Hello,

We sell kits and parts for model aircraft through our own web shop. We need a mini servo that comes with its own side mount, so that its output shaft lies parallel to a wooden fuselage wall and a pushrod can run along that wall. We expect to sell 20,000 sets a year and can pay about 8 euros a set.

At 6 V it should stall at 0.47 N m, turn at 545° a second unloaded, and pull 1.6 kg at 10 mm from the shaft in running, at about 2 W on average. Pulses of 1500 ± 400 µs give ±45°, and flaps need 80° each way. Free play at the horn: 1.5° at most. The shaft must take 24-tooth, 5.8 mm horns. The lead should be at least 250 mm long, with three sockets at 2.54 mm for 0.64 mm pins, supply in the middle.

The mount is glued with wood glue, or held by four 2 mm screws at 41.5 × 27.5 mm. Please stay within 55 mm along the wall, 45 mm up it and 32 mm out from it, with the shaft no more than 15 mm from the wall, and 35 g in all. The servo alone must also fit older models: openings of 35 × 19 mm, with grommets in 4.5 mm holes at 39.6 × 8 mm. Customers have the grommets and wood screws.

Sets travel in padded bags, so the mount must bear a 20 N squeeze on any edge, and the lead a 20 N tug. Most of our returns are gears stripped by a jammed surface, and horns that won't sit square at neutral. A stall of a few seconds in damp field air must do no harm. Rain doesn't matter.

Our maker is a small workshop for plastic and wooden model parts. Moulds with slides cost extra, so allow one such piece at most. Sets are built by hand, and nobody should have to hold loose parts in place while turning a unit over.

## Design

**A gear ratio with almost no room**

The hardest load is a jammed surface: 0.47 N m at 10 mm is 47 N on the pushrod. In running, 1.6 kg is 16 N, or 0.16 N m.

Eight euros rules out a coreless motor. I take a stock brushed ferrite motor of the N20 size, 12 × 10 × 15 mm. With bridge and lead the circuit has 5 Ω, so at 6 V it stalls at 1.2 A and gives 1.2 × 2.05 = 2.46 mN m. Unloaded it turns at 24,500 rpm. If each of four meshes passes 92%, the torque needs a ratio of at least 0.47 / (0.00246 × 0.92⁴) = 267. The speed allows at most 24,500 × 6 / 545 = 270. I choose 7:41, 11:46, 8:28 and 8:25, which make 268.

Three meshes would lose less, but each would need about 6.4:1. Behind an 8-tooth pinion of module 0.55, the last wheel would then be 28 mm across, and the opening is 19 mm wide. So it's four.

**Gears in a 17 mm case**

The last mesh carries 0.47 N m / 6.9 mm = 68 N along the tooth's path, 74 N in all. With a face of 4.8 mm and a form factor of about 0.345, the root bears 68 / (0.55 × 4.8 × 0.345) = 75 MPa. I estimate up to 78 MPa for the other meshes. Glass-filled nylon breaks at about 110 MPa when damp, so it bears a steady stall. Hobbed brass would be stronger, but four brass gears don't fit the price, while 20,000 sets a year pay for moulds. Only the motor's pinion is brass: just 0.29 mm of wall is left between its bore and its tooth roots, and it is pressed onto a knurl.

The axes stand in line: motor, middle pin, output, at 7.2 and 9.2 mm. From the second gear's rim to the output wheel's rim that takes 6.0 + 7.2 + 9.2 + 7.4 = 29.8 mm, which fills a case 32.4 mm long. There is no length for a fourth axis, so the second gear must turn directly above the motor. A small bridge on the gear deck spans the motor's pinion and carries the second gear's pin, and that gear is a bell that reaches down around the bridge. The first and third gears share the middle pin. Both pins are hardened steel, 1.2 mm thick, pressed 2.9 mm into the deck and held again in the top case. I estimate 640 MPa of bending in the middle one at stall, about a third of what it bears.

Ordinary moulding scatters by about 0.1 mm, too much for these centres. The gears get 0.03 mm of play on their pins, with limits of +0.045 and −0.02 on the bores. That calls for ground core pins, sized on the first shots.

The pushrod pulls 6.5 mm above the upper bearing's middle, and the lower bearing is 8.6 mm below it. The upper one therefore carries 47 × 15.05 / 8.6 = 82 N from that pull. That earns a ball bearing, 6 × 10 × 3 mm. The lower one gets 35 N from the pushrod plus most of the tooth force, and a bronze bush serves there for less money. At the spline's root the hollow shaft sees about 12 MPa in bending and 16 MPa in shear.

A lug on the output gear meets two ribs in the top case at ±95°, before the 220° potentiometer reaches its ends. The potentiometer stands in the deck under the shaft. If the shaft drove it rigidly, every side load would bend its spindle too, so a small floating key carries the turning and lets the two axes differ by 0.1 mm.

**Three shells, stacked upright**

The case splits into a bottom cover for the board, a middle case for motor and potentiometer with the deck on top, and a top case for gears and bearing. All three are moulded in the gears' nylon, so that the centres swell with the gears. Motor, potentiometer and lead are soldered to one board first. Bush, first gear and pins go into the deck on their own. Then everything is stacked from above: cover, board, middle case, second gear, key, output gear, third gear, bearing, top case. Four 1.6 × 25 mm screws come up from below through a nest that is open under them, so nothing is turned over. For repair, the servo comes out of its mount, then the horn and those screws come off, and the top case lifts away.

The lead leaves through a rubber boot whose flange sits behind the case wall, while the seam squeezes its neck onto the three wires. The boot's flat slot needs the only slide in the set.

For the horn I weigh an arm with ready holes against a plain disc. On 24 teeth an arm can sit up to 7.5° off square at neutral. The disc has no direction: the customer sets neutral and then drills. It is 24.5 mm across, which leaves 2.25 mm outside the centre of a hole at 10 mm.

**Hanging it on the wall**

Gluing the case straight to the wall would be lightest, but the servo could never come out. A moulded bracket would need another tool and takes wood glue badly. Laser-cut 3 mm plywood needs no tool and glues like the wall. A base plate lies on the wall, and a tray stands off it with a window for the servo. From shaft to wall there are 8.4 mm of half case, 0.2 mm of gap, 2 mm of tray and 3 mm of base: 13.6 mm. The disc's rim then clears the wall by 1.35 mm.

The tray's tenons have 0.25 mm of play over 3 mm of depth, so on its own the front edge could set 2 mm out of place. Two gussets square it. They go underneath, because the lugs cover the top. A 20 N squeeze in the middle of the front edge makes 492 N mm, which puts 20 N on each gusset's heel.

The window is 35 × 18.6 mm. The servo goes in tipped, boot first, and drops onto its lugs. The base is screwed on before that, since the boot covers one of its holes.

**Check against the order**

- Size: met, 49 × 40.2 × 27.6 mm of 55 × 45 × 32 with the horn's screw; shaft 13.6 mm from the wall, or 14.3 with the servo centred in the window, of 15.
- Mass: met, with 35 g allowed: about 31 g, of which 4 g for the bracket is an estimate.
- Torque and speed: 0.47 N m and 549°/s on paper, with no margin. The 92% per mesh is to be tested.
- 1.6 kg in running: a third of stall; heating is to be tested.
- 2 W average: to be tested. Running free takes 0.15 A, or 0.9 W, but a steady 0.16 N m takes at least 0.41 A, or 2.4 W. It holds only if full pulls are brief; their share must be asked of the buyer.
- Travel: met, ±95° between the stops. That ±400 µs gives ±45°, and longer pulses 80°, depends on the controller's program and is to be tested.
- Free play: missed in the loosest sets. I estimate about 1.2° with the bores at their nominal sizes, 0.8° of it at the last mesh. At their upper limits the third gear can shift by 0.075 mm and the output wheel, whose bore on the bush may be 0.075 mm over, by 0.12 mm. With 0.02 mm of backlash that makes 0.215 / 6.35 = 0.034 rad, or 1.9°, at the last mesh alone. The bores' upper limits must come down until even the loosest set stays within 1.5°, which costs more fitting of the core pins and more rejects. Each 0.01 mm on all the bores adds about a quarter of a degree, so the limits can lie at most 0.01 mm above nominal. Whether nylon can be held that closely, or the last mesh needs another way to take up its play, has to be worked out on the first shots.
- Horn spline (24 teeth, 5.8 mm), plug (2.54 mm, supply in the middle), 300 mm lead (250 asked), wall screws (41.5 × 27.5 mm): met.
- Horn square at neutral: met with the disc, which is drilled there; a customer's own arm still goes on in steps of 15°, so a trim for up to 7.5° must be worked out.
- Older models: met, with a 32.4 × 16.8 mm case for openings of 35 × 19 mm and 4.5 mm lug holes at 39.6 × 8 mm.
- Stall in damp air: to be tested. The teeth hold steady torque on paper, 78 against 110 MPa, but the spinning rotor's blow in a sudden jam comes on top, and the motor has to turn 1.2 A into heat. There is no slip clutch, so a crash or endless stalls can still strip teeth. Against the stalls, the controller's program is to limit the motor's drive to half of full once the horn has stood still short of its command for 3 s, and give it back when the horn moves. Half drive means 0.6 A and a quarter of the heat. It leaves 0.24 N m, which still holds the surface against the 0.16 N m of running. In a crash the blow comes from the horn, and the cut won't help. Both blows have to be worked out, and a slip clutch with them.
- Squeeze: to be tested. The tray's 4 mm front rail may see 29 MPa, and 20 N on a front corner may put 45 MPa into the 4 mm beside a gusset's slot. Plywood is far weaker across its face grain, and the rails run both ways, so they must be widened first.
- Tug on the lead: to be tested, as the boot holds the wires by friction.
- One slide: met.
- No turning over with loose parts: met for the stack. The board's joints are soldered from its underside, so a jig must hold motor and potentiometer there.
- Cost: not costed; parts, moulds and labour must be priced against the 8 euros. The ferrite motor, moulded gears, single ball bearing and cut plywood serve it; the ground core pins work against it.

Two weak spots remain. The customer's lug screws stand only 2.3 mm from the window's edge, and that only if the servo is centred in it. They must be tested at 47 N, and the window shortened if the edge splits. And until they are in, the servo merely rests in the tray, so in the bag it lies beside the mount, not in it.

Three changes aren't in the model yet: it still has the bores' old upper limits and the tray's narrow rails, and it lacks the cut in the motor's drive.

design.py (build123d, millimetres) builds the pieces and their assembly, and ends with product, the parts list, where each made piece names the folder of its shop programs. Its other words: bodies: what moves as one, the first standing still; joins: how the copies of a body hold; joints: a tree, each at 0 in the pose drawn; stops: copies that meet at the end of a range; couples: gears, screws, belts and cables; cables: drawn only; order: each copy with the way it comes from, and how far; show: about six seconds of the product at work; stands: false if it is held, hung or bolted down; mounted: what a wall, door or bench holds; yearly: how many are made in a year; spec: the ratings, loads, sizes and flows of such a product; turn: leaves its place by turning; drives: what moves each axis; tools: tool points with their payload; tolerances: datums, sizes and fits that matter, by piece. Part 1 of 2:

FILE: design.py
"""Mini servo with nylon gears, seated in a plywood side mount."""

import math
from collections import namedtuple
from functools import cache

from build123d import *


# ---- Case. Heights count from the servo's underside, x from its middle toward the output.
CASE_L, CASE_W, CASE_H, CASE_R, CASE_EDGE = 32.4, 16.8, 31, 1.2, 0.3
DRAFT, TOP_DRAFT, COVER_DRAFT = 0.6, 1.4, 2
SEAM_Z = 5.4
DECK_Z, DECK_T = 18, 1.5  # the gear deck, whose top is the upper seam
WALL, FLOOR, RIB, INNER_R = 1.2, 1, 0.9, 0.3
CEILING_Z = DECK_Z - DECK_T
SHELL_PLAY, SEAT_PLAY, LEAD_IN, SMALL_LEAD_IN = 0.05, 0.04, 0.3, 0.15
CRUSH, CRUSH_RIBS = 0.09, 18  # the bush and the drive key grip by ribs that are this much tight across
PRESS, RUN_PLAY = 0.02, 0.03  # across plain seats and running bores, which the moulds form on ground pins
PIN_BAND, MOTOR_BAND, BUSH_BAND = (-0.02, 0.045), (-0.05, 0.025), (-0.01, 0.075)  # limits of the bores that set the gears' centres
SHOULDER_Z, NOSE_Z, SLOPE_X, END_BEVEL = 30.2, 28.8, -7, 1.4  # the roof
SHOULDER_R, SLOPE_R, BEVEL_R = 0.6, 15, 1  # its blends
CAP_X0, CAP_X1, CAP_W, CAP_R, CAP_ROOT_R = -10.4, 14.5, 14.2, 0.8, 0.25  # the flat gear cover
BULGE_X, BULGE_D = -8.8, 8.2  # its round boss
TOWER_D, TOWER_Z, CROWN_D, CROWN_Z = 12.6, 33.1, 10.4, 33.6
LUG_L, LUG_W, LUG_Z, LUG_T, LUG_R, FINGER_R = 44.8, 16.6, 24, 2.2, 1, 0.4
LUG_HOLE, LUG_SLOT, LUG_PITCH = 4.5, 2.9, (39.6, 8)
LABEL_X, LABEL_L, LABEL_W, LABEL_R, LABEL_T = -5.7, 7.2, 12.3, 0.5, 0.1
LABEL_RECESS, LABEL_MARGIN = 0.15, 0.1
SCREW_X, SCREW_Y, SCREW_HEAD = 14.4, 6.6, (3, 1.3, 0.7)  # the head: across, high, rim
HEAD_RECESS_D, HEAD_RECESS = 3.3, 1.1
SCREW_D, SCREW_L, SCREW_CLEAR, SCREW_PILOT, PILOT_Z, BOSS_R = 1.6, 25, 1.75, 1.3, 27, 1.7
LIP_H, LIP_DRAFT, END_LIP_L = 0.8, 5, 8
GUIDE_X, GUIDE_L, GUIDE_T, GUIDE_H = 10.3, 3.8, 0.8, 2.8  # four tall lips that enter the top case ahead of the pins
TONGUE_X, TONGUE_Y = 10.6, 6.2  # tongues locate the cover and seat the board

# ---- Gear train, 268:1 in all, greased
# Stalled, the meshes carry 2.6, 9.4, 32 and 74 N, and their root fillets bear 42, 78, 78 and 75 MPa; damp PA6-GF30 breaks at 110.
# The middle pin then bends to 640 MPa, a third of what it bears.
# Gears and case are of the same nylon and swell alike. Backlash and bore play leave about one degree at the horn.
Mesh = namedtuple("Mesh", "module pinion wheel centres face angle shift backlash")  # shift: the pinion's, in modules
MESH_1 = Mesh(0.3, 7, 41, 7.2, 0.8, 25, 0.35, 0.05)  # motor to first gear
MESH_2 = Mesh(0.25, 11, 46, 7.2, 1.5, 20, 0.5, 0.03)  # first to second
MESH_3 = Mesh(0.4, 8, 28, 7.2, 3, 22.5, 0.25, 0.02)  # second to third
MESH_4 = Mesh(0.55, 8, 25, 9.2, 4.8, 22.5, 0.25, 0.02)  # third to output
ROOT_GAP, TIP_GAP, RIM_GAP = 0.07, 0.15, 0.2  # from a tooth's tip to the other gear's root, and to the case
GEAR_GAP, END_FLOAT = 0.3, 0.2  # every gear stands on its thrust face, and can lift by END_FLOAT at most
END_ROOM = 0.1  # over the pins' ends and under the drive key; the pinion starts as far below its wheel
OUT_X = 7.7
MID_X = OUT_X - MESH_4.centres
MOTOR_X = MID_X - MESH_1.centres  # also the second gear's axis
FIRST_Z = DECK_Z + TIP_GAP
SECOND_Z = FIRST_Z + MESH_1.face + GEAR_GAP
THIRD_Z = OUTPUT_Z = SECOND_Z + MESH_2.face + GEAR_GAP
THIRD_WHEEL_Z = OUTPUT_Z + MESH_4.face + GEAR_GAP
GEARS_TOP_Z = THIRD_WHEEL_Z + MESH_3.face
PIN_D, PIN_PRESS, MID_PIN_L, END_PIN_L = 1.2, 0.01, 15, 9.8  # pressed home 2.4 diameters deep, and held at the top as well
PIN_TOP_Z, PIN_END, PIN_BOSS_D, THRUST_D = 30.2, 0.1, 3.6, 2.3
BELL_BORE, BELL_D, BELL_TOP = 6.1, 7.7, 0.9  # the second gear's bell
THIRD_DISH_D, THIRD_DISH, OUTPUT_DISH_D, OUTPUT_DISH = 7, 1.4, 9.4, 0.7  # the wheels are cored inside their rims
BRIDGE_D, BRIDGE_Z, BRIDGE_OPEN, POST_D, POST_Z = 5.6, 19.9, 0.6, 3.8, 23.3  # over the pinion
PINION_D, PINION_L, PINION_Z = 2.85, 1.6, FIRST_Z - END_ROOM  # turned under size, which leaves a land on its teeth
GATE_ROOM, GATE_GROOVE_D, GATE_RELIEF_D = 0.55, 4.9, 6.8  # deck, ribs and roof stand clear of the gates' stubs on the gears

# ---- Output shaft
TRAVEL = 95  # degrees each way from neutral
STOP_HALF, STOP_RIB = 18, 22  # degrees of half the lug and of each rib; they take 85 N at stall
STOP_R, STOP_TOP_Z = 5.9, 28.7  # of the lug
BEARING_D, BEARING_OD, BEARING_W, BEARING_Z = 6, 10, 3, 29.4  # ball bearing MR106
BEARING_PLAY = 0.02  # the outer ring slips into the tower, so the case closes without a load on the balls
JOURNAL_BAND, TOWER_BAND = (-0.04, 0.04), (-0.02, 0.075)  # limits of the bearing's seats on the shaft and in the tower
INNER_RING_D, OUTER_RING_D, SHIELD_GAP, SHIELD_SINK = 6.9, 9, 0.1, 0.15
SHOULDER_D, SHAFT_HOLE = 6.3, 6.6
BUSH_D, BUSH_OD, BUSH_L, BUSH_BOSS_D, BOSS_RIB_L = 5, 8, 2.5, 6, 13.6
BUSH_PLAY = 0.07  # over the bush's nominal size: it is sold oversize (r6 or s7), and no housing closes it
BUSH_TOP_Z = OUTPUT_Z + BUSH_L
KEY_D, KEY_FLATS, KEY_H, KEY_PLAY, KEY_FLOAT = 4.6, 3.8, 1.8, 0.1, 0.2
KEY_RIB_R, KEY_RIB_PITCH = 0.25, (1.8, 1.2)  # crush ribs on its outer and inner flats
SPLINE_TEETH, SPLINE_D, SPLINE_ROOT, SPLINE_GRIP = 24, 5.8, 5.35, 0.04  # the 24-tooth servo spline; the horn is tight on it
SHAFT_TOP_Z = 36.7
HORN_D, HORN_T, HORN_TOP_Z, HORN_EDGE = 24.5, 2.1, 38.4, 0.4
HUB_D, HUB_Z = 8.4, 33.9
HORN_RECESS_D, HORN_RECESS, HORN_HEAD = 5.7, 0.8, (5.3, 1.6, 0.6)  # the head: across, high, rim
HORN_SCREW_D, HORN_SCREW_L, HORN_PILOT, HORN_CLEAR = 2.6, 6, 2.1, 2.8  # its full thread ends above the bearing
PUSHROD_R = 10

# ---- Motor, potentiometer and board
MOTOR_D, MOTOR_FLATS, MOTOR_L, MOTOR_EDGE, BRUSH_CAP_L = 12, 10, 15, 0.6, 2  # the N20 can
MOTOR_BOSS_D, MOTOR_BOSS, REAR_BOSS_D, REAR_BOSS = 4, 0.7, 5, 1  # a bearing boss at each end
MOTOR_SHAFT, KNURL_D = 1, 1.02
MOTOR_Z = DECK_Z - 0.8  # its front face, in a pocket of the deck
TAG, TAG_L, MOTOR_TAG_Y = (0.8, 0.3), 1.2, 4.4  # solder tags of motor and potentiometer
CRADLE_H, CRADLE_PLAY, POT_ROOM = 8, 0.1, 0.5  # two cross walls and a spine stiffen the deck under the middle pin
POT_A, POT_R, POT_H, POT_BUSH_D, POT_BUSH_L, POT_SHAFT, POT_FLATS, POT_FLOOR = 10, 1, 4.4, 3.2, 4, 2.4, 1.5, 0.8
POT_LEG, POT_LEG_Y = 1.3, 4.6  # its legs stand on the board by their shoulders
POT_RIB_PITCH, POT_RIB_H, POT_RIB_DRAFT = 6.6, 3, 3  # four ribs keep its body from turning
BOARD_X0, BOARD_X1, BOARD_W, BOARD_T, BOARD_PLAY = -14.5, 13.6, 13.8, 0.8, 0.2
BOARD_Z = MOTOR_Z - MOTOR_L  # its upper face, which carries the parts
TAG_HOLE, WIRE_HOLE, PAD_PITCH, LEAD_PAD_X = 1.1, 0.8, 2.2, 10
SOLDER_RELIEF_D, SOLDER_RELIEF = 2.6, 0.2  # recesses in the cover under the joints
MOTOR_PADS = [(MOTOR_X, side * MOTOR_TAG_Y) for side in (-1, 1)]
LEAD_PADS = [(LEAD_PAD_X, k * PAD_PITCH) for k in (-1, 0, 1)]
POT_PADS = [(OUT_X + k * PAD_PITCH, POT_LEG_Y) for k in (-1, 0, 1)]

# ---- Lead
WIRE_D, LEAD_Z = 1.3, 4.9
LEAD_RISE = ((25, 5.3, 12), (32, 7.4, 18), (43, 10.7, 14), (55, 12, 0))  # (x, z, climb in degrees)
COIL_X, COIL_R, COIL_TURNS, LEAD_TAIL = 67, 15, 2.5, 12  # the rest of its 300 mm lies coiled
BOOT_L, BOOT_ROOT, BOOT_TIP, BOOT_R = 6, (6.6, 3.8), (5.6, 2.9), 0.6
BOOT_NECK, BOOT_SQUEEZE, BOOT_FLANGE, BOOT_FLANGE_T = (5.6, 3), 0.4, (7, 4.4), 0.9
BOOT_PLAY = 0.1  # round the lead, until the seam squeezes the neck
BOOT_NECK_L = WALL + 3 * SHELL_PLAY
PLUG_L, PLUG_W, PLUG_T, PLUG_PITCH, PLUG_KEY = 14, 7.9, 2.7, 2.54, 0.6  # universal receiver plug
PLUG_NOSE, PLUG_MOUTH, LATCH_WINDOW = 1, 1, (3, 1.3)
CONTACT_L, CONTACT_A, RECEIVER_PIN, SOCKET_L = 10, 1.6, 0.64, 6

# ---- Bracket. Heights count from the base's lower edge, x from the bracket's middle.
PLY, JOINT_PLAY = 3, 0.25
MOUNT_X, MOUNT_L = -1.2, 49
BASE_Y, BASE_H, BASE_WAIST_Z, BASE_FOOT_R = 10.6, 35, 30, 1  # BASE_Y is its inner face
EAR_L, EAR_R, EAR_INNER_R = 9.7, 3, 2
BASE_HOLE, BASE_HOLE_PITCH = 2.5, (41.5, 27.5)
TRAY_Z, TRAY_FRONT_Y, TRAY_R = 25, -14, 1.6  # TRAY_Z is its upper face
WINDOW_L, WINDOW_W, WINDOW_Y, WINDOW_R = 35, 18.6, -0.7, 1.2
END_TENON, MID_TENON = 7, 12
GUSSET_REACH, GUSSET_TAB, GUSSET_DROP, GUSSET_HEEL, GUSSET_FOOT = 11, 3, 15.5, 6, 4.2
LIFT = TRAY_Z - LUG_Z  # of the servo's underside

UP = (Align.CENTER, Align.CENTER, Align.MIN)
DOWN = (Align.CENTER, Align.CENTER, Align.MAX)
ONWARD = (Align.MIN, Align.CENTER, Align.CENTER)
CORNERS = [(sx, sy) for sx in (-1, 1) for sy in (-1, 1)]
SCREWS = [(sx * SCREW_X, sy * SCREW_Y) for sx, sy in CORNERS]


def level(z, x=0, y=0):
    return Plane(origin=(x, y, z))


def lean(height, angle=DRAFT):
    """How far a wall with that draft moves in over that height."""
    return height * math.tan(math.radians(angle))


def polar(r, degrees):
    return r * math.cos(math.radians(degrees)), r * math.sin(math.radians(degrees))


def edges_at(part, z):
    return [e for e in part.edges() if all(abs((e @ t).Z - z) < 1e-3 for t in (0, 0.5, 1))]


def rims(part, z, d):
    """The round edges of about that diameter at that height."""
    return [e for e in edges_at(part, z) if e.geom_type == GeomType.CIRCLE and abs(2 * e.radius - d) < 0.2]


def drafted(outline, z0, z1, angle=DRAFT):
    """An outline extruded from z0 to z1, narrowing by its draft on the way."""
    way = (0, 0, math.copysign(1, z1 - z0))
    with BuildPart() as prism:
        extrude(level(z0) * outline, abs(z1 - z0), dir=way)
        draft([f for f in prism.faces() if abs(f.normal_at().Z) < 0.5], Plane((0, 0, z0), z_dir=way), angle)
    return prism.part


DECK_INSET = lean(DECK_Z - SEAM_Z)


# ---------------------------------------------------------------- outlines


def case_outline():
    with BuildSketch() as outline:
        RectangleRounded(CASE_L, CASE_W, CASE_R)
    return outline.sketch


def corner_blocks(grow=0):
    """The four screw bosses, each run out into its corner."""
    side = 4 * BOSS_R + 2 * grow
    with BuildSketch() as blocks:
        with GridLocations(2 * (SCREW_X + BOSS_R), 2 * (SCREW_Y + BOSS_R), 2, 2):
            RectangleRounded(side, side, BOSS_R + grow)
    return blocks.sketch


def room_outline(inset=0):
    """The inside of a shell, between its walls and its screw bosses."""
    with BuildSketch() as room:
        Rectangle(CASE_L - 2 * (WALL + inset), CASE_W - 2 * (WALL + inset))
        add(corner_blocks(), mode=Mode.SUBTRACT)
    return room.sketch


def tongue_outline(x1, y1):
    with BuildSketch() as tongues:
        with GridLocations(TONGUE_X + x1, TONGUE_Y + y1, 2, 2):
            Rectangle(x1 - TONGUE_X, y1 - TONGUE_Y)
    return tongues.sketch


def cap_outline(inset=0, x1=CAP_X1):
    with BuildSketch() as cap:
        with Locations(((CAP_X0 + x1) / 2, 0)):
            Rectangle(x1 - CAP_X0 - 2 * inset, CAP_W - 2 * inset)
        with Locations((BULGE_X, 0)):
            Circle(BULGE_D / 2 - inset)
        fillet([v for v in cap.vertices() if v.X > CAP_X0 - CAP_R], CAP_R)
    return cap.sketch


def lug_outline():
    """Both lugs, each with two grommet holes that open to its end."""
    with BuildSketch() as lugs:
        RectangleRounded(LUG_L, LUG_W, LUG_R)
        with GridLocations(*LUG_PITCH, 2, 2):
            Circle(LUG_HOLE / 2, mode=Mode.SUBTRACT)
        with GridLocations(LUG_L, LUG_PITCH[1], 2, 2):
            Rectangle(LUG_L - LUG_PITCH[0], LUG_SLOT, mode=Mode.SUBTRACT)
        fillet([v for v in lugs.vertices() if abs(v.X) > LUG_PITCH[0] / 2 and math.isclose(abs(abs(v.Y) - LUG_PITCH[1] / 2), LUG_SLOT / 2)], FINGER_R)
    return lugs.sketch


def roof_outline(drop=0):
    """The roof from the side: a slope at the motor end and a bevel at the output end, both blended."""
    end = CASE_L / 2
    with BuildSketch() as roof:
        Polygon((-end, 0), (end, 0), (end, SHOULDER_Z - END_BEVEL - drop), (end - END_BEVEL, SHOULDER_Z - drop),
                (SLOPE_X, SHOULDER_Z - drop), (-end, NOSE_Z - drop), align=None)
        fillet([v for v in roof.vertices() if math.isclose(v.X, SLOPE_X)], SLOPE_R)
        fillet([v for v in roof.vertices() if math.isclose(v.X, end - END_BEVEL)], BEVEL_R)
    return roof.sketch


def sector(r0, r1, a0, a1):
    with BuildSketch() as piece:
        with BuildLine():
            CenterArc((0, 0), r0, a0, a1 - a0)
            CenterArc((0, 0), r1, a0, a1 - a0)
            Line(polar(r0, a0), polar(r1, a0))
            Line(polar(r0, a1), polar(r1, a1))
        make_face()
    return piece.sketch


def double_d(d, flats, turn=0):
    with BuildSketch() as section:
        Circle(d / 2)
        Rectangle(2 * d, flats, rotation=turn, mode=Mode.INTERSECT)
    return section.sketch


def serration(teeth, root, tip):
    """Straight-sided teeth with a land at tip and root: a spline, or crush ribs."""
    tooth = ((root, -0.4), (tip, -0.1), (tip, 0.1), (root, 0.4))  # (diameter, share of the pitch)
    with BuildSketch() as section:
        Polygon(*[polar(d / 2, (k + share) * 360 / teeth) for k in range(teeth) for d, share in tooth], align=None)
    return section.sketch


def ribbed(d):
    """A moulded spigot for a thick metal ring of that bore."""
    return serration(CRUSH_RIBS, d - CRUSH, d + CRUSH)


def involute(angle):
    return math.tan(angle) - angle


def tip_d(module, teeth, shift):
    return module * (teeth + 2 + 2 * shift)


def gear_outline(mesh, teeth, shift, backlash, first):
    """Involute teeth; each root is one arc, tangent to both flanks. One tooth points to the angle `first`."""
    module, alpha = mesh.module, math.radians(mesh.angle)
    base = module * teeth / 2 * math.cos(alpha)
    tip = tip_d(module, teeth, shift) / 2
    root = tip - 2 * module - ROOT_GAP

    def pressure(r):
        return math.acos(min(base / r, 1))

    def half(r):
        """Half a tooth's angle at that radius."""
        at_pitch = (math.pi / 2 + 2 * shift * math.tan(alpha) - backlash / module) / teeth
        return at_pitch + involute(alpha) - involute(pressure(r))

    foot = root  # rises to where the root's arc meets the flank
    for _ in range(20):
        gap = math.pi / teeth - half(foot)
        foot += root - foot * (math.cos(pressure(foot)) - math.sin(gap)) / math.cos(gap + pressure(foot))
    flank = [(r, math.degrees(half(r))) for r in (foot + (tip - foot) * k / 8 for k in range(9))]
    step, at_foot, at_tip, edges = 360 / teeth, flank[0][1], flank[-1][1], []
    for a in (first + k * step for k in range(teeth)):
        edges += [Edge.make_spline([Vector(polar(r, a + side * angle)) for r, angle in flank]) for side in (-1, 1)]
        edges.append(Edge.make_three_point_arc(*[polar(tip, a + side * at_tip) for side in (-1, 0, 1)]))
        edges.append(Edge.make_three_point_arc(polar(foot, a + at_foot), polar(root, a + step / 2), polar(foot, a + step - at_foot)))
    return Face(Wire(edges))


def pinion_outline(mesh, toward):
    """A tooth points toward the wheel."""
    return gear_outline(mesh, mesh.pinion, mesh.shift, 0, toward)


def wheel_shift(mesh):
    """What makes up the centre distance."""
    alpha, teeth = math.radians(mesh.angle), (mesh.pinion + mesh.wheel) / 2
    working = math.acos(mesh.module * teeth * math.cos(alpha) / mesh.centres)
    return teeth * (involute(working) - involute(alpha)) / math.tan(alpha) - mesh.shift


def wheel_r(mesh):
    return tip_d(mesh.module, mesh.wheel, wheel_shift(mesh)) / 2


def wheel_outline(mesh, toward):
    """A gap points toward the pinion; the wheel carries the backlash."""
    return gear_outline(mesh, mesh.wheel, wheel_shift(mesh), mesh.backlash, toward + 180 / mesh.wheel)


def lead_notch():
    """The way for the strain relief through the lower seam."""
    with BuildPart() as notch:
        with Locations((CASE_L / 2 - WALL / 2, 0, LEAD_Z)):
            Box(2 * WALL, *BOOT_NECK)
    return notch.part


# ---------------------------------------------------------------- bracket


def make_base_plate():
    """Lies flat: x along the bracket, y up from its lower edge."""
    half, tray_y = MOUNT_L / 2, TRAY_Z - PLY / 2
    with BuildPart() as base:
        with BuildSketch() as plate:
            Rectangle(MOUNT_L, BASE_H, align=(Align.CENTER, Align.MIN))
            with Locations((0, BASE_WAIST_Z)):
                Rectangle(MOUNT_L - 2 * EAR_L, BASE_H, align=(Align.CENTER, Align.MIN), mode=Mode.SUBTRACT)
            fillet([v for v in plate.vertices() if abs(v.X) < half - EAR_R], EAR_INNER_R)
            fillet([v for v in plate.vertices() if abs(v.X) > half - EAR_R and v.Y > TRAY_Z], EAR_R)
            fillet(plate.vertices().group_by(Axis.Y)[0], BASE_FOOT_R)
            with Locations((0, BASE_H / 2)), GridLocations(*BASE_HOLE_PITCH, 2, 2):
                Circle(BASE_HOLE / 2, mode=Mode.SUBTRACT)
            with Locations((-half, tray_y), (half, tray_y)):
                Rectangle(2 * END_TENON + JOINT_PLAY, PLY + JOINT_PLAY, mode=Mode.SUBTRACT)
            with Locations((0, tray_y)):
                Rectangle(MID_TENON + JOINT_PLAY, PLY + JOINT_PLAY, mode=Mode.SUBTRACT)
            heel_y = TRAY_Z - PLY - GUSSET_DROP + GUSSET_HEEL / 2
            with Locations((-half, heel_y), (half, heel_y)):
                Rectangle(2 * PLY, GUSSET_HEEL + JOINT_PLAY, mode=Mode.SUBTRACT)
        extrude(amount=PLY)
    return base.part


def make_tray():
    half = MOUNT_L / 2
    with BuildPart() as tray:
        with BuildSketch() as frame:
            with Locations((0, TRAY_FRONT_Y)):
                Rectangle(MOUNT_L, BASE_Y - TRAY_FRONT_Y, align=(Align.CENTER, Align.MIN))
            fillet(frame.vertices().group_by(Axis.Y)[0], TRAY_R)
            with Locations((0, BASE_Y + PLY / 2)):
                Rectangle(MID_TENON, PLY)
                with GridLocations(MOUNT_L - END_TENON, 0, 2, 1):
                    Rectangle(END_TENON, PLY)
            with Locations((0, WINDOW_Y)):
                RectangleRounded(WINDOW_L, WINDOW_W, WINDOW_R, mode=Mode.SUBTRACT)
            tab_y = BASE_Y - GUSSET_REACH + GUSSET_TAB / 2
            with Locations((-half, tab_y), (half, tab_y)):
                Rectangle(2 * PLY, GUSSET_TAB + JOINT_PLAY, mode=Mode.SUBTRACT)
        extrude(amount=PLY)
    return tray.part


def make_gusset():
    """The origin is the corner between base and tray; x runs out under the tray."""
    tab, heel = GUSSET_REACH - GUSSET_TAB, GUSSET_HEEL - GUSSET_DROP
    with BuildPart() as gusset:
        with BuildSketch():
            Polygon((0, 0), (0, heel), (-PLY, heel), (-PLY, -GUSSET_DROP), (GUSSET_FOOT - PLY, -GUSSET_DROP),
                    (GUSSET_REACH, 0), (GUSSET_REACH, PLY), (tab, PLY), (tab, 0), align=None)
        extrude(amount=PLY)
    return gusset.part


# ---------------------------------------------------------------- case


def lugs():
    """The two lugs, with the fillet at their roots."""
    top = LUG_Z + LUG_T
    with BuildPart() as part:
        add(drafted(case_outline(), LUG_Z, NOSE_Z - END_BEVEL, TOP_DRAFT))
        with Locations((0, 0, LUG_Z)):
            Box(2 * LUG_L, 2 * LUG_W, LUG_T, align=UP)
        fillet([e for e in edges_at(part, top) if abs(e.center().Y) < LUG_W - 1], CASE_EDGE)
        add(drafted(lug_outline(), LUG_Z, top + 2 * CASE_EDGE, TOP_DRAFT), mode=Mode.INTERSECT)
    return part.part


@cache
def top_case_skin():
    """The top case before it is hollowed: widest at the lugs' underside, where its mould parts."""
    with BuildPart() as skin:
        add(drafted(case_outline(), LUG_Z, CASE_H, TOP_DRAFT))
        extrude(Plane.XZ * roof_outline(), CASE_W, both=True, mode=Mode.INTERSECT)
        sides = [f for f in skin.faces() if abs(f.normal_at().Z) < 0.1]
        fillet([e for f in sides for e in f.edges() if e.bounding_box().min.Z > LUG_Z + LUG_T], SHOULDER_R)
        add(drafted(case_outline(), LUG_Z, DECK_Z, TOP_DRAFT))
        add(lugs())
        # The gear cover, blended into the roof, with the label's recess
        extrude(level(NOSE_Z) * cap_outline(), CASE_H - NOSE_Z)
        walls = [f for f in skin.faces() if abs(f.normal_at().Z) < 1e-3]
        fillet([e for f in walls for e in f.edges() if e.bounding_box().max.Z < CASE_H - CASE_EDGE], CAP_ROOT_R)
        fillet(edges_at(skin, CASE_H), CASE_EDGE)
        with BuildSketch(level(CASE_H, LABEL_X)):
            RectangleRounded(LABEL_L + 2 * LABEL_MARGIN, LABEL_W + 2 * LABEL_MARGIN, LABEL_R + LABEL_MARGIN)
        extrude(amount=-LABEL_RECESS, mode=Mode.SUBTRACT)
        # The output tower, in two steps
        for d, z0, z1 in ((TOWER_D, CASE_H, TOWER_Z), (CROWN_D, TOWER_Z, CROWN_Z)):
            with Locations((OUT_X, 0, z0)):
                Cone(d / 2, d / 2 - lean(z1 - z0, TOP_DRAFT), z1 - z0, align=UP)
            fillet(edges_at(skin, z1), CASE_EDGE)
        fillet(rims(skin, CASE_H, TOWER_D), CASE_EDGE)
    return skin.part


@cache
def top_case_room():
    """The gear chamber with its pin seats, stop ribs, bearing seat and screw holes."""
    seat_z, bearing_top = SHOULDER_Z - WALL, BEARING_Z + BEARING_W + END_FLOAT
    seat, stop, output_r = (BEARING_OD + BEARING_PLAY) / 2, TRAVEL + STOP_HALF, wheel_r(MESH_4) + TIP_GAP
    with BuildPart() as room:
        add(drafted(room_outline(DECK_INSET), DECK_Z, CASE_H))
        extrude(Plane.XZ * roof_outline(WALL), CASE_W, both=True, mode=Mode.INTERSECT)
        extrude(level(NOSE_Z - WALL) * cap_outline(WALL, OUT_X - seat - RIB), CASE_H - NOSE_Z)
        # Room for the third gear's gate, beside the bearing's seat
        with Locations((MID_X, 0, CASE_H - WALL)):
            Cylinder(GATE_RELIEF_D / 2, WALL, align=DOWN)
        # Scallops in the walls for the output's wheel, and the stop ribs above it
        with Locations((OUT_X, 0, DECK_Z)):
            Cone(output_r + lean(THIRD_WHEEL_Z - DECK_Z), output_r, THIRD_WHEEL_Z - DECK_Z, align=UP)
        for angles in ((stop, stop + STOP_RIB), (-stop - STOP_RIB, -stop)):
            rib = sector(seat + SMALL_LEAD_IN, CASE_W / 2, *angles)
            extrude(level(THIRD_WHEEL_Z, OUT_X) * rib, CASE_H - THIRD_WHEEL_Z, dir=(0, 0, 1), mode=Mode.SUBTRACT)
        # The pins' bosses, with seats of the pins' own size; the middle one reaches down into the third gear's dish
        for x, gear_top in ((MID_X, GEARS_TOP_Z - THIRD_DISH), (MOTOR_X, GEARS_TOP_Z)):
            thrust_z = gear_top + END_FLOAT
            with Locations((x, 0, thrust_z)):
                Cone(THRUST_D / 2, PIN_BOSS_D / 2, GEAR_GAP, align=UP, mode=Mode.SUBTRACT)
                with Locations((0, 0, GEAR_GAP)):
                    Cylinder(PIN_BOSS_D / 2, CASE_H - thrust_z, align=UP, mode=Mode.SUBTRACT)
                Cylinder(PIN_D / 2, PIN_TOP_Z + END_ROOM - thrust_z, align=UP)
                Cone(PIN_D / 2 + SMALL_LEAD_IN, PIN_D / 2, SMALL_LEAD_IN, align=UP)
        # Room for the third gear's rim, in the roof and in the end pin's boss
        with BuildSketch(level(THIRD_WHEEL_Z, MID_X)):
            Circle(wheel_r(MESH_3) + RIM_GAP)
            Circle(PIN_BOSS_D / 2 + RIM_GAP, mode=Mode.SUBTRACT)
        extrude(amount=MESH_3.face + GEAR_GAP)
        # The bearing's seat; its shoulder touches the outer ring only
        with Locations((OUT_X, 0, seat_z)):
            Cylinder(seat, bearing_top - seat_z, align=UP)
            Cone(seat + SMALL_LEAD_IN / 2, seat, LEAD_IN, align=UP)
            Cylinder(OUTER_RING_D / 2, bearing_top + RIM_GAP - seat_z, align=UP)
            Cylinder(SHAFT_HOLE / 2, CROWN_Z - seat_z, align=UP)
        with Locations(level(DECK_Z)), Locations(SCREWS):
            Cone(SCREW_PILOT / 2 + lean(PILOT_Z - DECK_Z), SCREW_PILOT / 2, PILOT_Z - DECK_Z, align=UP)
            Cone(SCREW_CLEAR / 2, SCREW_PILOT / 2, 2 * LEAD_IN, align=UP)
    return room.part


def make_top_case():
    with BuildPart() as case:
        add(top_case_skin())
        add(top_case_room(), mode=Mode.SUBTRACT)
    return case.part


@cache
def middle_case_skin():
    """The middle case before it is hollowed."""
    lip_x, lip_y = (size / 2 - DECK_INSET - WALL - SHELL_PLAY - t / 2 for size, t in ((CASE_L, RIB), (CASE_W, GUIDE_T)))
    with BuildPart() as skin:
        add(drafted(case_outline(), SEAM_Z, DECK_Z))
        # Lips that guide and locate the top case; the first gear slides in between them
        with BuildSketch(level(DECK_Z)):
            with GridLocations(2 * lip_x, 0, 2, 1):
                Rectangle(RIB, END_LIP_L)
        extrude(amount=LIP_H, taper=LIP_DRAFT)
        with BuildSketch(level(DECK_Z)):
            with GridLocations(2 * GUIDE_X, 2 * lip_y, 2, 2):
                Rectangle(GUIDE_L, GUIDE_T)
        extrude(amount=GUIDE_H, taper=DRAFT)
        chamfer([e for e in edges_at(skin, DECK_Z + GUIDE_H) if abs(e.center().Y) > lip_y + GUIDE_T / 4], LEAD_IN)
        # The bridge over the motor's pinion, open toward the first gear, and the end pin's post
        with BuildSketch(level(DECK_Z, MOTOR_X)):
            Circle(BRIDGE_D / 2)
            with Locations((BRIDGE_OPEN, 0)):
                Rectangle(BRIDGE_D, BRIDGE_D, align=(Align.MIN, Align.CENTER), mode=Mode.SUBTRACT)
        extrude(amount=BRIDGE_Z + RIB - DECK_Z, taper=DRAFT)
        with BuildSketch(level(BRIDGE_Z, MOTOR_X)):
            Circle(POST_D / 2)
        extrude(amount=POST_Z - BRIDGE_Z, taper=DRAFT)
        # The first gear's thrust pad in the groove for its gate, and the bush's boss: flat toward that gear, and ribbed out toward both walls
        with Locations((MID_X, 0, FIRST_Z)):
            Cylinder(GATE_GROOVE_D / 2, GATE_ROOM, align=DOWN, mode=Mode.SUBTRACT)
            Cylinder(THRUST_D / 2, GATE_ROOM, align=DOWN)
        with BuildSketch(level(DECK_Z, OUT_X)):
            Circle(BUSH_BOSS_D / 2)
            with Locations((wheel_r(MESH_1) + TIP_GAP - MESH_4.centres, 0)):
                Rectangle(BUSH_BOSS_D, BUSH_BOSS_D, align=(Align.MAX, Align.CENTER), mode=Mode.SUBTRACT)
        extrude(amount=OUTPUT_Z - DECK_Z, taper=DRAFT)
        with BuildSketch(level(DECK_Z, OUT_X)):
            Rectangle(RIB, BOSS_RIB_L)
        extrude(amount=OUTPUT_Z - GATE_ROOM - DECK_Z, taper=DRAFT)
        extrude(level(OUTPUT_Z, OUT_X) * ribbed(BUSH_D), BUSH_L - GEAR_GAP - LEAD_IN)
        with Locations((OUT_X, 0, BUSH_TOP_Z - GEAR_GAP)):
            Cone(BUSH_D / 2 - CRUSH, BUSH_D / 2 - CRUSH - SMALL_LEAD_IN, LEAD_IN, align=DOWN)
        # The pins' press seats, whose floors set their height
        for x, top, length in ((MID_X, FIRST_Z, MID_PIN_L), (MOTOR_X, POST_Z, END_PIN_L)):
            with Locations((x, 0, top)):
                Cylinder((PIN_D - PIN_PRESS) / 2, top - PIN_TOP_Z + length, align=DOWN, mode=Mode.SUBTRACT)
                Cone((PIN_D - PIN_PRESS) / 2, PIN_D / 2 + SMALL_LEAD_IN, SMALL_LEAD_IN, align=DOWN, mode=Mode.SUBTRACT)
    return skin.part


@cache
def middle_case_room():
    """The room for motor and potentiometer, and the holes up through the deck."""
    with BuildSketch() as inside:
        add(room_outline())
        add(tongue_outline(SCREW_X, CASE_W / 2), mode=Mode.SUBTRACT)
    with BuildSketch() as pot_ribs:
        with Locations((OUT_X, 0)), GridLocations(POT_RIB_PITCH, (POT_A + CASE_W) / 2, 2, 2):
            Rectangle(WALL, (CASE_W - POT_A) / 2)
    x0, x1 = MOTOR_X + (MOTOR_FLATS + RIB) / 2 + CRADLE_PLAY, OUT_X - (POT_A + RIB) / 2 - POT_ROOM
    with BuildSketch() as cradle:
        with Locations((x0, 0), (x1, 0)):
            Rectangle(RIB, CASE_W)
        with Locations(((x0 + x1) / 2, 0)):
            Rectangle(x1 - x0, RIB)
    motor_bore, pot_bore, pot_bore_l = (MOTOR_BOSS_D + BEARING_PLAY) / 2, (POT_BUSH_D + SEAT_PLAY) / 2, BUSH_TOP_Z - GEAR_GAP - CEILING_Z
    pin_boss = CEILING_Z - (PIN_TOP_Z - MID_PIN_L) + RIB
    with BuildPart() as room:
        add(drafted(inside.sketch, SEAM_Z, CEILING_Z))
        # The middle pin's boss between the cross walls, one of which guides the motor's flat
        with Locations((MID_X, 0, CEILING_Z)):
            Cone(PIN_BOSS_D / 2 - lean(pin_boss), PIN_BOSS_D / 2, pin_boss, align=DOWN, mode=Mode.SUBTRACT)
        add(drafted(cradle.sketch, CEILING_Z, CEILING_Z - CRADLE_H), mode=Mode.SUBTRACT)
        # The motor's pocket and bore, and the way up under the bridge
        extrude(level(CEILING_Z, MOTOR_X) * double_d(MOTOR_D + CRADLE_PLAY, MOTOR_FLATS + CRADLE_PLAY, 90), MOTOR_Z - CEILING_Z)
        with Locations((MOTOR_X, 0, MOTOR_Z)):
            Cylinder(motor_bore, DECK_Z - MOTOR_Z, align=UP)
            Cone(motor_bore + SMALL_LEAD_IN, motor_bore, SMALL_LEAD_IN, align=UP)
        with Locations((MOTOR_X, 0, DECK_Z)):
            Cone(motor_bore, POST_D / 2, BRIDGE_Z - DECK_Z, align=UP)
        # The potentiometer's bore and ribs
        with Locations((OUT_X, 0, CEILING_Z)):
            Cone(pot_bore + lean(pot_bore_l), pot_bore, pot_bore_l, align=UP)
            Cone(pot_bore + LEAD_IN, pot_bore, LEAD_IN, align=UP)
        add([drafted(rib, CEILING_Z, CEILING_Z - POT_RIB_H, POT_RIB_DRAFT) for rib in pot_ribs.faces()], mode=Mode.SUBTRACT)
        with Locations(level(SEAM_Z)), Locations(SCREWS):
            Cone(SCREW_CLEAR / 2 + DECK_INSET, SCREW_CLEAR / 2, DECK_Z - SEAM_Z, align=UP)
    return room.part


def make_middle_case():
    tongues = tongue_outline(SCREW_X - BOSS_R - SHELL_PLAY, CASE_W / 2 - WALL - SHELL_PLAY)
    with BuildPart() as case:
        add(middle_case_skin())
        add(middle_case_room(), mode=Mode.SUBTRACT)
        add(lead_notch(), mode=Mode.SUBTRACT)
        add([drafted(tongue, SEAM_Z, BOARD_Z, COVER_DRAFT) for tongue in tongues.faces()])
    return case.part


@cache
def bottom_cover_room():
    """The room for the board, with ledges that keep it from dropping and pads over the screw heads."""
    with BuildPart() as room:
        add(drafted(room_outline(), SEAM_Z, FLOOR, COVER_DRAFT))
        extrude(level(FLOOR) * corner_blocks(RIB), HEAD_RECESS + RIB - FLOOR, mode=Mode.SUBTRACT)
        fillet(edges_at(room, FLOOR), INNER_R)
        extrude(level(FLOOR) * tongue_outline(SCREW_X, CASE_W / 2), BOARD_Z - BOARD_T - SHELL_PLAY - FLOOR, mode=Mode.SUBTRACT)
        with Locations(level(FLOOR)), Locations(MOTOR_PADS + LEAD_PADS + POT_PADS):
            Cylinder(SOLDER_RELIEF_D / 2, SOLDER_RELIEF, align=DOWN)
        with Locations(level(SEAM_Z)), Locations(SCREWS):
            Cone(SCREW_CLEAR / 2, SCREW_CLEAR / 2 + lean(SEAM_Z - HEAD_RECESS), SEAM_Z - HEAD_RECESS, align=DOWN)
    return room.part


def make_bottom_cover():
    with BuildPart() as cover:
        add(drafted(case_outline(), SEAM_Z, 0, COVER_DRAFT))
        fillet(edges_at(cover, 0), CASE_EDGE)
        with BuildSketch():
            for sx, sy in CORNERS:  # recesses for the screw heads, open to the corners
                SlotCenterPoint((sx * (SCREW_X + BOSS_R), sy * (SCREW_Y + BOSS_R)), (sx * SCREW_X, sy * SCREW_Y), HEAD_RECESS_D)
        extrude(amount=HEAD_RECESS, mode=Mode.SUBTRACT)
        add(bottom_cover_room(), mode=Mode.SUBTRACT)
        add(lead_notch(), mode=Mode.SUBTRACT)
    return cover.part


def make_label():
    with BuildPart() as label:
        with BuildSketch():
            RectangleRounded(LABEL_L, LABEL_W, LABEL_R)
        extrude(amount=LABEL_T)
    return label.part


# ---------------------------------------------------------------- gear train


def make_pinion():
    """Its bore is the shaft's size; the shaft's knurl cuts into it."""
    with BuildPart() as pinion:
        Cylinder(PINION_D / 2, PINION_L, align=UP)
        extrude(pinion_outline(MESH_1, 0), PINION_L, dir=(0, 0, 1), mode=Mode.INTERSECT)
        Hole(MOTOR_SHAFT / 2)
        chamfer(rims(pinion, 0, MOTOR_SHAFT), SMALL_LEAD_IN)
    return pinion.part


def make_first_gear():
    """A plain collar above its pinion carries the third gear."""
    with BuildPart() as gear:
        extrude(wheel_outline(MESH_1, 180), MESH_1.face, dir=(0, 0, 1))
        extrude(pinion_outline(MESH_2, 180), SECOND_Z + MESH_2.face + END_FLOAT - FIRST_Z, dir=(0, 0, 1))
        Cylinder(THRUST_D / 2, THIRD_Z - FIRST_Z, align=UP)
        Hole((PIN_D + RUN_PLAY) / 2)
        chamfer(rims(gear, THIRD_Z - FIRST_Z, PIN_D), PIN_END)
    return gear.part


def make_second_gear():
    """A bell that reaches down round the bridge to the first gear's pinion."""
    top, hub = THIRD_WHEEL_Z - GEAR_GAP - SECOND_Z, POST_Z - SECOND_Z
    with BuildPart() as gear:
        extrude(wheel_outline(MESH_2, 0), MESH_2.face, dir=(0, 0, 1))
        Cone(BELL_D / 2 + lean(MESH_2.face), BELL_D / 2 - lean(top - MESH_2.face), top, align=UP)
        Cone(BELL_BORE / 2, BELL_BORE / 2 - lean(top - BELL_TOP), top - BELL_TOP, align=UP, mode=Mode.SUBTRACT)
        with Locations((0, 0, hub)):
            Cylinder(PIN_D / 2 + RIB, top - hub, align=UP)
        fillet(edges_at(gear, top - BELL_TOP) + edges_at(gear, top), INNER_R)
        fillet(rims(gear, MESH_2.face, BELL_D), TIP_GAP)
        extrude(level(top) * pinion_outline(MESH_3, 0), GEAR_GAP + MESH_3.face, dir=(0, 0, 1))
        Hole((PIN_D + RUN_PLAY) / 2)
        chamfer(rims(gear, hub, PIN_D) + rims(gear, GEARS_TOP_Z - SECOND_Z, PIN_D), LEAD_IN)
    return gear.part


def make_third_gear():
    wheel, top = THIRD_WHEEL_Z - THIRD_Z, GEARS_TOP_Z - THIRD_Z
    with BuildPart() as gear:
        extrude(pinion_outline(MESH_4, 0), wheel, dir=(0, 0, 1))
        extrude(level(wheel) * wheel_outline(MESH_3, 180), MESH_3.face, dir=(0, 0, 1))
        with Locations((0, 0, top)):
            Cylinder(THIRD_DISH_D / 2, THIRD_DISH, align=DOWN, mode=Mode.SUBTRACT)
        fillet(edges_at(gear, top - THIRD_DISH), INNER_R)
        Hole((PIN_D + RUN_PLAY) / 2)
        chamfer(rims(gear, 0, PIN_D), PIN_END)
    return gear.part


def make_output_gear():
    """Wheel, stop lug, bearing seat and splined shaft in one."""
    web, seat, spline, top = MESH_4.face - OUTPUT_DISH, BEARING_Z - OUTPUT_Z, CROWN_Z - OUTPUT_Z, SHAFT_TOP_Z - OUTPUT_Z
    pocket = BUSH_L + KEY_H + GEAR_GAP
    with BuildPart() as gear:
        extrude(wheel_outline(MESH_4, 180), MESH_4.face, dir=(0, 0, 1))
        with Locations((0, 0, web)):
            Cylinder(OUTPUT_DISH_D / 2, OUTPUT_DISH, align=UP, mode=Mode.SUBTRACT)
            Cone(SHOULDER_D / 2 + lean(seat - web), SHOULDER_D / 2, seat - web, align=UP)
        fillet(edges_at(gear, web), INNER_R)
        extrude(level(web) * sector(BEARING_D / 2, STOP_R, -STOP_HALF, STOP_HALF), STOP_TOP_Z - OUTPUT_Z - web, dir=(0, 0, 1))
        with Locations((0, 0, seat)):
            Cylinder((BEARING_D + PRESS) / 2, BEARING_W, align=UP)
        with Locations((0, 0, seat + BEARING_W)):
            Cone((BEARING_D + PRESS) / 2, (SPLINE_D + SEAT_PLAY) / 2, spline - seat - BEARING_W, align=UP)
        extrude(level(spline) * serration(SPLINE_TEETH, SPLINE_ROOT, SPLINE_D), top - spline)
        # From below, the bush's running seat and the key's pocket; from above, the horn screw's pilot
        Cylinder((BUSH_OD + BUSH_PLAY) / 2, BUSH_L, align=UP, mode=Mode.SUBTRACT)
        chamfer(rims(gear, 0, BUSH_OD), LEAD_IN)
        extrude(double_d(KEY_D + KEY_FLOAT, KEY_FLATS + KEY_PLAY), pocket, mode=Mode.SUBTRACT)
        with Locations((0, 0, top)):
            Cone(HORN_PILOT / 2, HORN_PILOT / 2 + lean(top - pocket), top - pocket, align=DOWN, mode=Mode.SUBTRACT)
            Cone(HORN_PILOT / 2, HORN_CLEAR / 2, 2 * LEAD_IN, align=DOWN, mode=Mode.SUBTRACT)
    return gear.part


def make_drive_key():
    """A cross coupling: it slides along x in the output gear and along y on the potentiometer's flats; its ribs leave no play in turning."""
    proud = KEY_PLAY + CRUSH
    with BuildPart() as key:
        extrude(double_d(KEY_D, KEY_FLATS), KEY_H)
        chamfer(edges_at(key, KEY_H), SMALL_LEAD_IN)
        extrude(double_d(POT_SHAFT + KEY_FLOAT, POT_FLATS + KEY_PLAY, 90), KEY_H, mode=Mode.SUBTRACT)
        with BuildSketch():
            with GridLocations(KEY_RIB_PITCH[0], KEY_FLATS + proud - 2 * KEY_RIB_R, 2, 2):
                Circle(KEY_RIB_R)
            with GridLocations(POT_FLATS - CRUSH + 2 * KEY_RIB_R, KEY_RIB_PITCH[1], 2, 2):
                Circle(KEY_RIB_R)
        extrude(amount=KEY_H - LEAD_IN)
    return key.part


def make_horn():
    """A blank wheel, which the user drills for the pushrod; z = 0 is the hub's lower end."""
    top = HORN_TOP_Z - HUB_Z
    with BuildPart() as horn:
        with Locations((0, 0, top)):
            Cylinder(HORN_D / 2, HORN_T, align=DOWN)
        Cone(HUB_D / 2 - lean(top - HORN_T, TOP_DRAFT), HUB_D / 2, top - HORN_T, align=UP)
        fillet(horn.edges().filter_by(GeomType.CIRCLE), HORN_EDGE)
        extrude(serration(SPLINE_TEETH, SPLINE_ROOT - SPLINE_GRIP, SPLINE_D - SPLINE_GRIP), SHAFT_TOP_Z - HUB_Z, mode=Mode.SUBTRACT)
        Cone(SPLINE_D / 2 + SMALL_LEAD_IN, SPLINE_ROOT / 2 - SPLINE_GRIP, LEAD_IN, align=UP, mode=Mode.SUBTRACT)
        with Locations((0, 0, top)):
            CounterBoreHole(HORN_CLEAR / 2, HORN_RECESS_D / 2, HORN_RECESS)
        fillet(rims(horn, top - HORN_RECESS, HORN_RECESS_D), SMALL_LEAD_IN)
    return horn.part


# ---------------------------------------------------------------- electrics


def board_outline():
    """Cut out round the pads over the screw heads and the motor's rear bearing."""
    with BuildSketch() as outline:
        with Locations(((BOARD_X0 + BOARD_X1) / 2, 0)):
            Rectangle(BOARD_X1 - BOARD_X0, BOARD_W)
        add(corner_blocks(RIB + BOARD_PLAY), mode=Mode.SUBTRACT)
        with Locations((MOTOR_X, 0)):
            Circle((REAR_BOSS_D + BOARD_PLAY) / 2, mode=Mode.SUBTRACT)
    return outline.sketch


def make_board():
    with BuildPart() as board:
        extrude(board_outline(), BOARD_T)
        with Locations(MOTOR_PADS + POT_PADS):
            Hole(TAG_HOLE / 2)
        with Locations(LEAD_PADS):
            Hole(WIRE_HOLE / 2)
    return board.part


def lead_way():
    """The slot through the strain relief, with a funnel at the tip, where the lead is fed in."""
    w, h = 3 * WIRE_D + BOOT_PLAY, WIRE_D + BOOT_PLAY
    with BuildPart() as way:
        for x, flare in ((-BOOT_NECK_L - BOOT_FLANGE_T, 0), (BOOT_L - 2 * LEAD_IN, 0), (BOOT_L, LEAD_IN)):
            with BuildSketch(Plane.YZ.offset(x)):
                SlotOverall(w + flare, h + flare)
        loft(ruled=True)
    return way.part


def make_strain_relief():
    """Along x from the case's outer face; the lower seam squeezes its neck onto the wires."""
    with BuildPart() as boot:
        for x, size in ((0, BOOT_ROOT), (BOOT_L, BOOT_TIP)):
            with BuildSketch(Plane.YZ.offset(x)):
                RectangleRounded(*size, BOOT_R)
        loft()
        with BuildSketch(Plane.YZ):
            Rectangle(BOOT_NECK[0], BOOT_NECK[1] + BOOT_SQUEEZE)
        extrude(amount=-BOOT_NECK_L)
        with BuildSketch(Plane.YZ.offset(-BOOT_NECK_L)):
            RectangleRounded(*BOOT_FLANGE, BOOT_R)
        extrude(amount=-BOOT_FLANGE_T)
        add(lead_way(), mode=Mode.SUBTRACT)
    return boot.part


# ---------------------------------------------------------------- bought parts


def make_motor():
    """The steel can with its front bearing; z = 0 is the front face."""
    with BuildPart() as can:
        extrude(double_d(MOTOR_D, MOTOR_FLATS, 90), BRUSH_CAP_L - MOTOR_L)
        fillet(can.edges().filter_by(Axis.Z), 2 * MOTOR_EDGE)
        fillet(edges_at(can, 0), MOTOR_EDGE)
        Cylinder(MOTOR_BOSS_D / 2, MOTOR_BOSS, align=UP)
        fillet(edges_at(can, MOTOR_BOSS), SMALL_LEAD_IN)
        Hole((MOTOR_SHAFT + BEARING_PLAY) / 2)
    return can.part


def make_motor_cap():
    """The brush cap with the rear bearing and two solder tags; z = 0 lies on the board."""
    with BuildPart() as cap:
        extrude(double_d(MOTOR_D, MOTOR_FLATS, 90), BRUSH_CAP_L)
        fillet(cap.edges().filter_by(Axis.Z), 2 * MOTOR_EDGE)
        Hole((MOTOR_SHAFT + BEARING_PLAY) / 2)
        Cylinder(REAR_BOSS_D / 2, REAR_BOSS, align=DOWN)
        fillet(edges_at(cap, -REAR_BOSS), LEAD_IN)
        with GridLocations(0, 2 * MOTOR_TAG_Y, 1, 2):
            Box(*TAG, TAG_L, align=DOWN)
    return cap.part


def make_motor_shaft():
    """z = 0 is the rear end."""
    with BuildPart() as shaft:
        Cylinder(MOTOR_SHAFT / 2, PINION_Z - BOARD_Z, align=UP)
        # The knurl, whose crests of 1.06 cut into the pinion, is drawn plain at its mean diameter
        with Locations((0, 0, PINION_Z - BOARD_Z)):
            Cylinder(KNURL_D / 2, PINION_L, align=UP)
        chamfer(shaft.faces().sort_by(Axis.Z)[-1].edges(), SMALL_LEAD_IN)
    return shaft.part


def make_potentiometer():
    """z = 0 is the face that lies against the deck; three long legs stand in the board."""
    legs = CEILING_Z - POT_H - BOARD_Z
    with BuildPart() as pot:
        with BuildSketch():
            RectangleRounded(POT_A, POT_A, POT_R)
        extrude(amount=-POT_H)
        chamfer(edges_at(pot, 0), LEAD_IN)
        Cylinder(POT_BUSH_D / 2, POT_BUSH_L, align=UP)
        chamfer(edges_at(pot, POT_BUSH_L), SMALL_LEAD_IN)
        with Locations((0, POT_LEG_Y, -POT_H)), GridLocations(PAD_PITCH, 0, 3, 1):
            Box(POT_LEG, TAG[1], legs, align=DOWN)
            Box(*TAG, legs + TAG_L, align=DOWN)
        with Locations((0, 0, POT_BUSH_L)):
            Hole((POT_SHAFT + SEAT_PLAY) / 2, POT_BUSH_L + POT_H - POT_FLOOR)
    return pot.part

def make_potentiometer_shaft():
    foot, shoulder = POT_FLOOR - POT_H, BUSH_TOP_Z + END_ROOM - CEILING_Z
    with BuildPart() as shaft:
        with Locations((0, 0, foot)):
            Cylinder(POT_SHAFT / 2, shoulder - foot, align=UP)
        extrude(level(shoulder) * double_d(POT_SHAFT, POT_FLATS, 90), KEY_H)
        chamfer(edges_at(shaft, shoulder + KEY_H), SMALL_LEAD_IN)
    return shaft.part


def make_ring(bore, outside, width):
    """The bush, or a ring of the ball bearing."""
    with BuildPart() as ring:
        Cylinder(outside / 2, width, align=UP)
        Hole(bore / 2)
        chamfer(ring.edges().filter_by(GeomType.CIRCLE), SMALL_LEAD_IN / 2)
    return ring.part


def make_bearing_outer_ring():
    with BuildPart() as ring:
        add(make_ring(OUTER_RING_D, BEARING_OD, BEARING_W))
        # Balls, cage and both shields as one body
        with BuildSketch(level(SHIELD_SINK)):
            Circle((OUTER_RING_D + BEARING_OD) / 4)
            Circle((INNER_RING_D + SHIELD_GAP) / 2, mode=Mode.SUBTRACT)
        extrude(amount=BEARING_W - 2 * SHIELD_SINK)
    return ring.part


def make_pin(length):
    with BuildPart() as pin:
        Cylinder(PIN_D / 2, length, align=UP)
        chamfer(pin.edges().filter_by(GeomType.CIRCLE), PIN_END)
    return pin.part


def make_tapping_screw(d, length, head_d, head_h, rim):
    """A blunt screw for plastics, with a domed head and a cross recess; rim is the height of the head's edge."""
    r, span = head_d / 2, 0.55 * head_d
    with BuildPart() as screw:
        with BuildSketch(Plane.XZ):
            with BuildLine():
                Polyline((0, head_h), (0, -length), (0.3 * d, -length), (d / 2, 0.4 * d - length), (d / 2, 0), (r, 0), (r, rim))
                TangentArc((0, head_h), (r, rim), tangent=(1, 0))
            make_face()
        revolve(axis=Axis.Z)
        for plane in (Plane.XZ, Plane.YZ):
            with BuildSketch(plane):
                Polygon((-span / 2, head_h), (-span / 8, 0.2 * head_h), (span / 8, 0.2 * head_h), (span / 2, head_h), align=None)
            extrude(amount=0.13 * d, both=True, mode=Mode.SUBTRACT)
    return screw.part


def make_plug():
    """The wires enter at x = 0; two bevelled edges key it in the receiver."""
    with BuildPart() as plug:
        Box(PLUG_L, PLUG_W, PLUG_T, align=ONWARD)
        chamfer(plug.edges().filter_by(Axis.X).group_by(Axis.Z)[0], PLUG_KEY)
        with GridLocations(0, PLUG_PITCH, 1, 3):
            Box(PLUG_L - PLUG_NOSE, CONTACT_A, CONTACT_A, align=ONWARD, mode=Mode.SUBTRACT)
            Box(PLUG_L, PLUG_MOUTH, PLUG_MOUTH, align=ONWARD, mode=Mode.SUBTRACT)
            with Locations((PLUG_L / 2, 0, 0)):
                Box(*LATCH_WINDOW, PLUG_T, align=UP, mode=Mode.SUBTRACT)
    return plug.part


def make_plug_contact():
    with BuildPart() as contact:
        Box(CONTACT_L, CONTACT_A, CONTACT_A, align=ONWARD)
        with Locations((CONTACT_L - SOCKET_L, 0, 0)):
            Box(SOCKET_L, RECEIVER_PIN, RECEIVER_PIN, align=ONWARD, mode=Mode.SUBTRACT)
    return contact.part


# ---------------------------------------------------------------- the product


def at(x, y, z):
    """A point of the servo, in the product's frame."""
    return [x, y, z + LIFT]


PLUG_AT = (COIL_X - LEAD_TAIL, -2 * COIL_R, PLUG_T / 2)
CONTACT_X = PLUG_L - PLUG_NOSE - CONTACT_L

if __name__ == "__main__":
    gusset, contact = make_gusset(), make_plug_contact()
    case_screw = make_tapping_screw(SCREW_D, SCREW_L, *SCREW_HEAD)
    plug_place = Location(PLUG_AT, (0, 0, 180))
    assembly = Compound(children=[
        Location((MOUNT_X, BASE_Y + PLY, 0), (90, 0, 0)) * make_base_plate(),  # Base plate-1
        Location((MOUNT_X, 0, TRAY_Z - PLY)) * make_tray(),  # Tray-1
        Location((MOUNT_X - MOUNT_L / 2 + PLY, BASE_Y, TRAY_Z - PLY), (90, -90, 0)) * gusset,  # Gusset-1
        Location((MOUNT_X + MOUNT_L / 2, BASE_Y, TRAY_Z - PLY), (90, -90, 0)) * gusset,  # Gusset-2
        Location(at(0, 0, 0)) * make_top_case(),  # Top case-1
        Location(at(0, 0, 0)) * make_middle_case(),  # Middle case-1
        Location(at(0, 0, 0)) * make_bottom_cover(),  # Bottom cover-1
        *[Location(at(x, y, HEAD_RECESS), (180, 0, 0)) * case_screw for x, y in SCREWS],  # Case screw
        Location(at(LABEL_X, 0, CASE_H - LABEL_RECESS)) * make_label(),  # Label-1
        Location(at(MOTOR_X, 0, MOTOR_Z)) * make_motor(),  # Motor-1
        Location(at(MOTOR_X, 0, BOARD_Z)) * make_motor_cap(),  # Motor cap-1
        Location(at(MOTOR_X, 0, BOARD_Z)) * make_motor_shaft(),  # Motor shaft-1
        Location(at(MOTOR_X, 0, PINION_Z)) * make_pinion(),  # Pinion-1
        Location(at(MID_X, 0, PIN_TOP_Z - MID_PIN_L)) * make_pin(MID_PIN_L),  # Middle pin-1
        Location(at(MOTOR_X, 0, PIN_TOP_Z - END_PIN_L)) * make_pin(END_PIN_L),  # End pin-1
        Location(at(MID_X, 0, FIRST_Z)) * make_first_gear(),  # First gear-1
        Location(at(MOTOR_X, 0, SECOND_Z)) * make_second_gear(),  # Second gear-1
        Location(at(MID_X, 0, THIRD_Z)) * make_third_gear(),  # Third gear-1
        Location(at(OUT_X, 0, OUTPUT_Z)) * make_output_gear(),  # Output gear-1
        Location(at(OUT_X, 0, OUTPUT_Z)) * make_ring(BUSH_D, BUSH_OD, BUSH_L),  # Bush-1
        Location(at(OUT_X, 0, BEARING_Z)) * make_ring(BEARING_D, INNER_RING_D, BEARING_W),  # Bearing inner ring-1
        Location(at(OUT_X, 0, BEARING_Z)) * make_bearing_outer_ring(),  # Bearing outer ring-1
        Location(at(OUT_X, 0, BUSH_TOP_Z + END_ROOM)) * make_drive_key(),  # Drive key-1
        Location(at(OUT_X, 0, CEILING_Z)) * make_potentiometer(),  # Potentiometer-1
        Location(at(OUT_X, 0, CEILING_Z)) * make_potentiometer_shaft(),  # Potentiometer shaft-1
        Location(at(0, 0, BOARD_Z - BOARD_T)) * make_board(),  # Board-1
        Location(at(CASE_L / 2, 0, LEAD_Z)) * make_strain_relief(),  # Strain relief-1
        Location(at(OUT_X, 0, HUB_Z)) * make_horn(),  # Horn-1
        Location(at(OUT_X, 0, HORN_TOP_Z - HORN_RECESS)) * make_tapping_screw(HORN_SCREW_D, HORN_SCREW_L, *HORN_HEAD),  # Horn screw-1
        plug_place * make_plug(),  # Plug-1
        *[plug_place * Location((CONTACT_X, k * PLUG_PITCH, 0)) * contact for k in (-1, 0, 1)],  # Plug contact
    ])


def lead_wire(k, colour):
    """One core of the lead, from its pad through the strain relief and round the coil to its contact."""
    y, inner = k * WIRE_D, CASE_L / 2 - BOOT_NECK_L - BOOT_FLANGE_T
    way = [(at(*LEAD_PADS[k + 1], BOARD_Z), [1, 0, 2.4]), (at(inner, y, LEAD_Z), [1, 0, 0]), (at(CASE_L / 2 + BOOT_L, y, LEAD_Z), [1, 0, 0])]
    way += [(at(x, y, z), [1, 0, math.tan(math.radians(climb))]) for x, z, climb in LEAD_RISE]
    top, steps = way[-1][0][2], round(8 * COIL_TURNS)
    for i in range(steps + 1):
        angle = 90 - 45 * i
        u, v = polar(COIL_R + y, angle)
        way.append(([COIL_X + u, v - COIL_R, top + (PLUG_AT[2] - top) * i / steps], [*polar(1, angle - 90), 0]))
    way += [([x, PLUG_AT[1] - k * PLUG_PITCH, PLUG_AT[2]], [-1, 0, 0]) for x in (PLUG_AT[0], PLUG_AT[0] - CONTACT_X)]
    return {"d": WIRE_D, "finish": colour, "through": [["frame", point, heading] for point, heading in way]}


def tapping(d, length):
    return [{"male": True, "d": d, "pitch": -0.45 * d, "from": [0, 0, 0], "to": [0, 0, -length]}]


def hinge(name, x, z, **more):
    return {"name": name, "type": "hinge", "on": "frame", "moves": name, "at": at(x, 0, z), "axis": [0, 0, 1], **more}


def bore(x, z, d, band):
    return {"at": [x, 0, z], "d": d, "size": list(band)}


def above(*copies, travel):
    return {"put": list(copies), "from": [0, 0, 1], "travel": travel}


def below(*copies, travel):
    return {"put": list(copies), "from": [0, 0, -1], "travel": travel}


MOTOR = "brushed DC motor N20, 12 x 10 x 15, three-pole ferrite, 6 V, 4.7 ohm, 0.00205 N m/A, 24500 rpm, shaft 1 knurled to 1.06"
POTENTIOMETER = "servo potentiometer 10 mm, 5k linear, 220 deg, flatted shaft, long board legs"
BEARING = "ball bearing MR106ZZ 6 x 10 x 3"
PLUG = "servo receiver plug, 3 crimp sockets at 2.54 mm, 3 A"
CASE_SCREWS = [f"Case screw-{k}" for k in range(1, 5)]

product = {
    "name": "Mini servo in a plywood side mount",
    "yearly": 20000,
    "pieces": {
        "Base plate": {"folder": "base_plate", "material": "plywood", "finish": "#d29a4c plywood"},
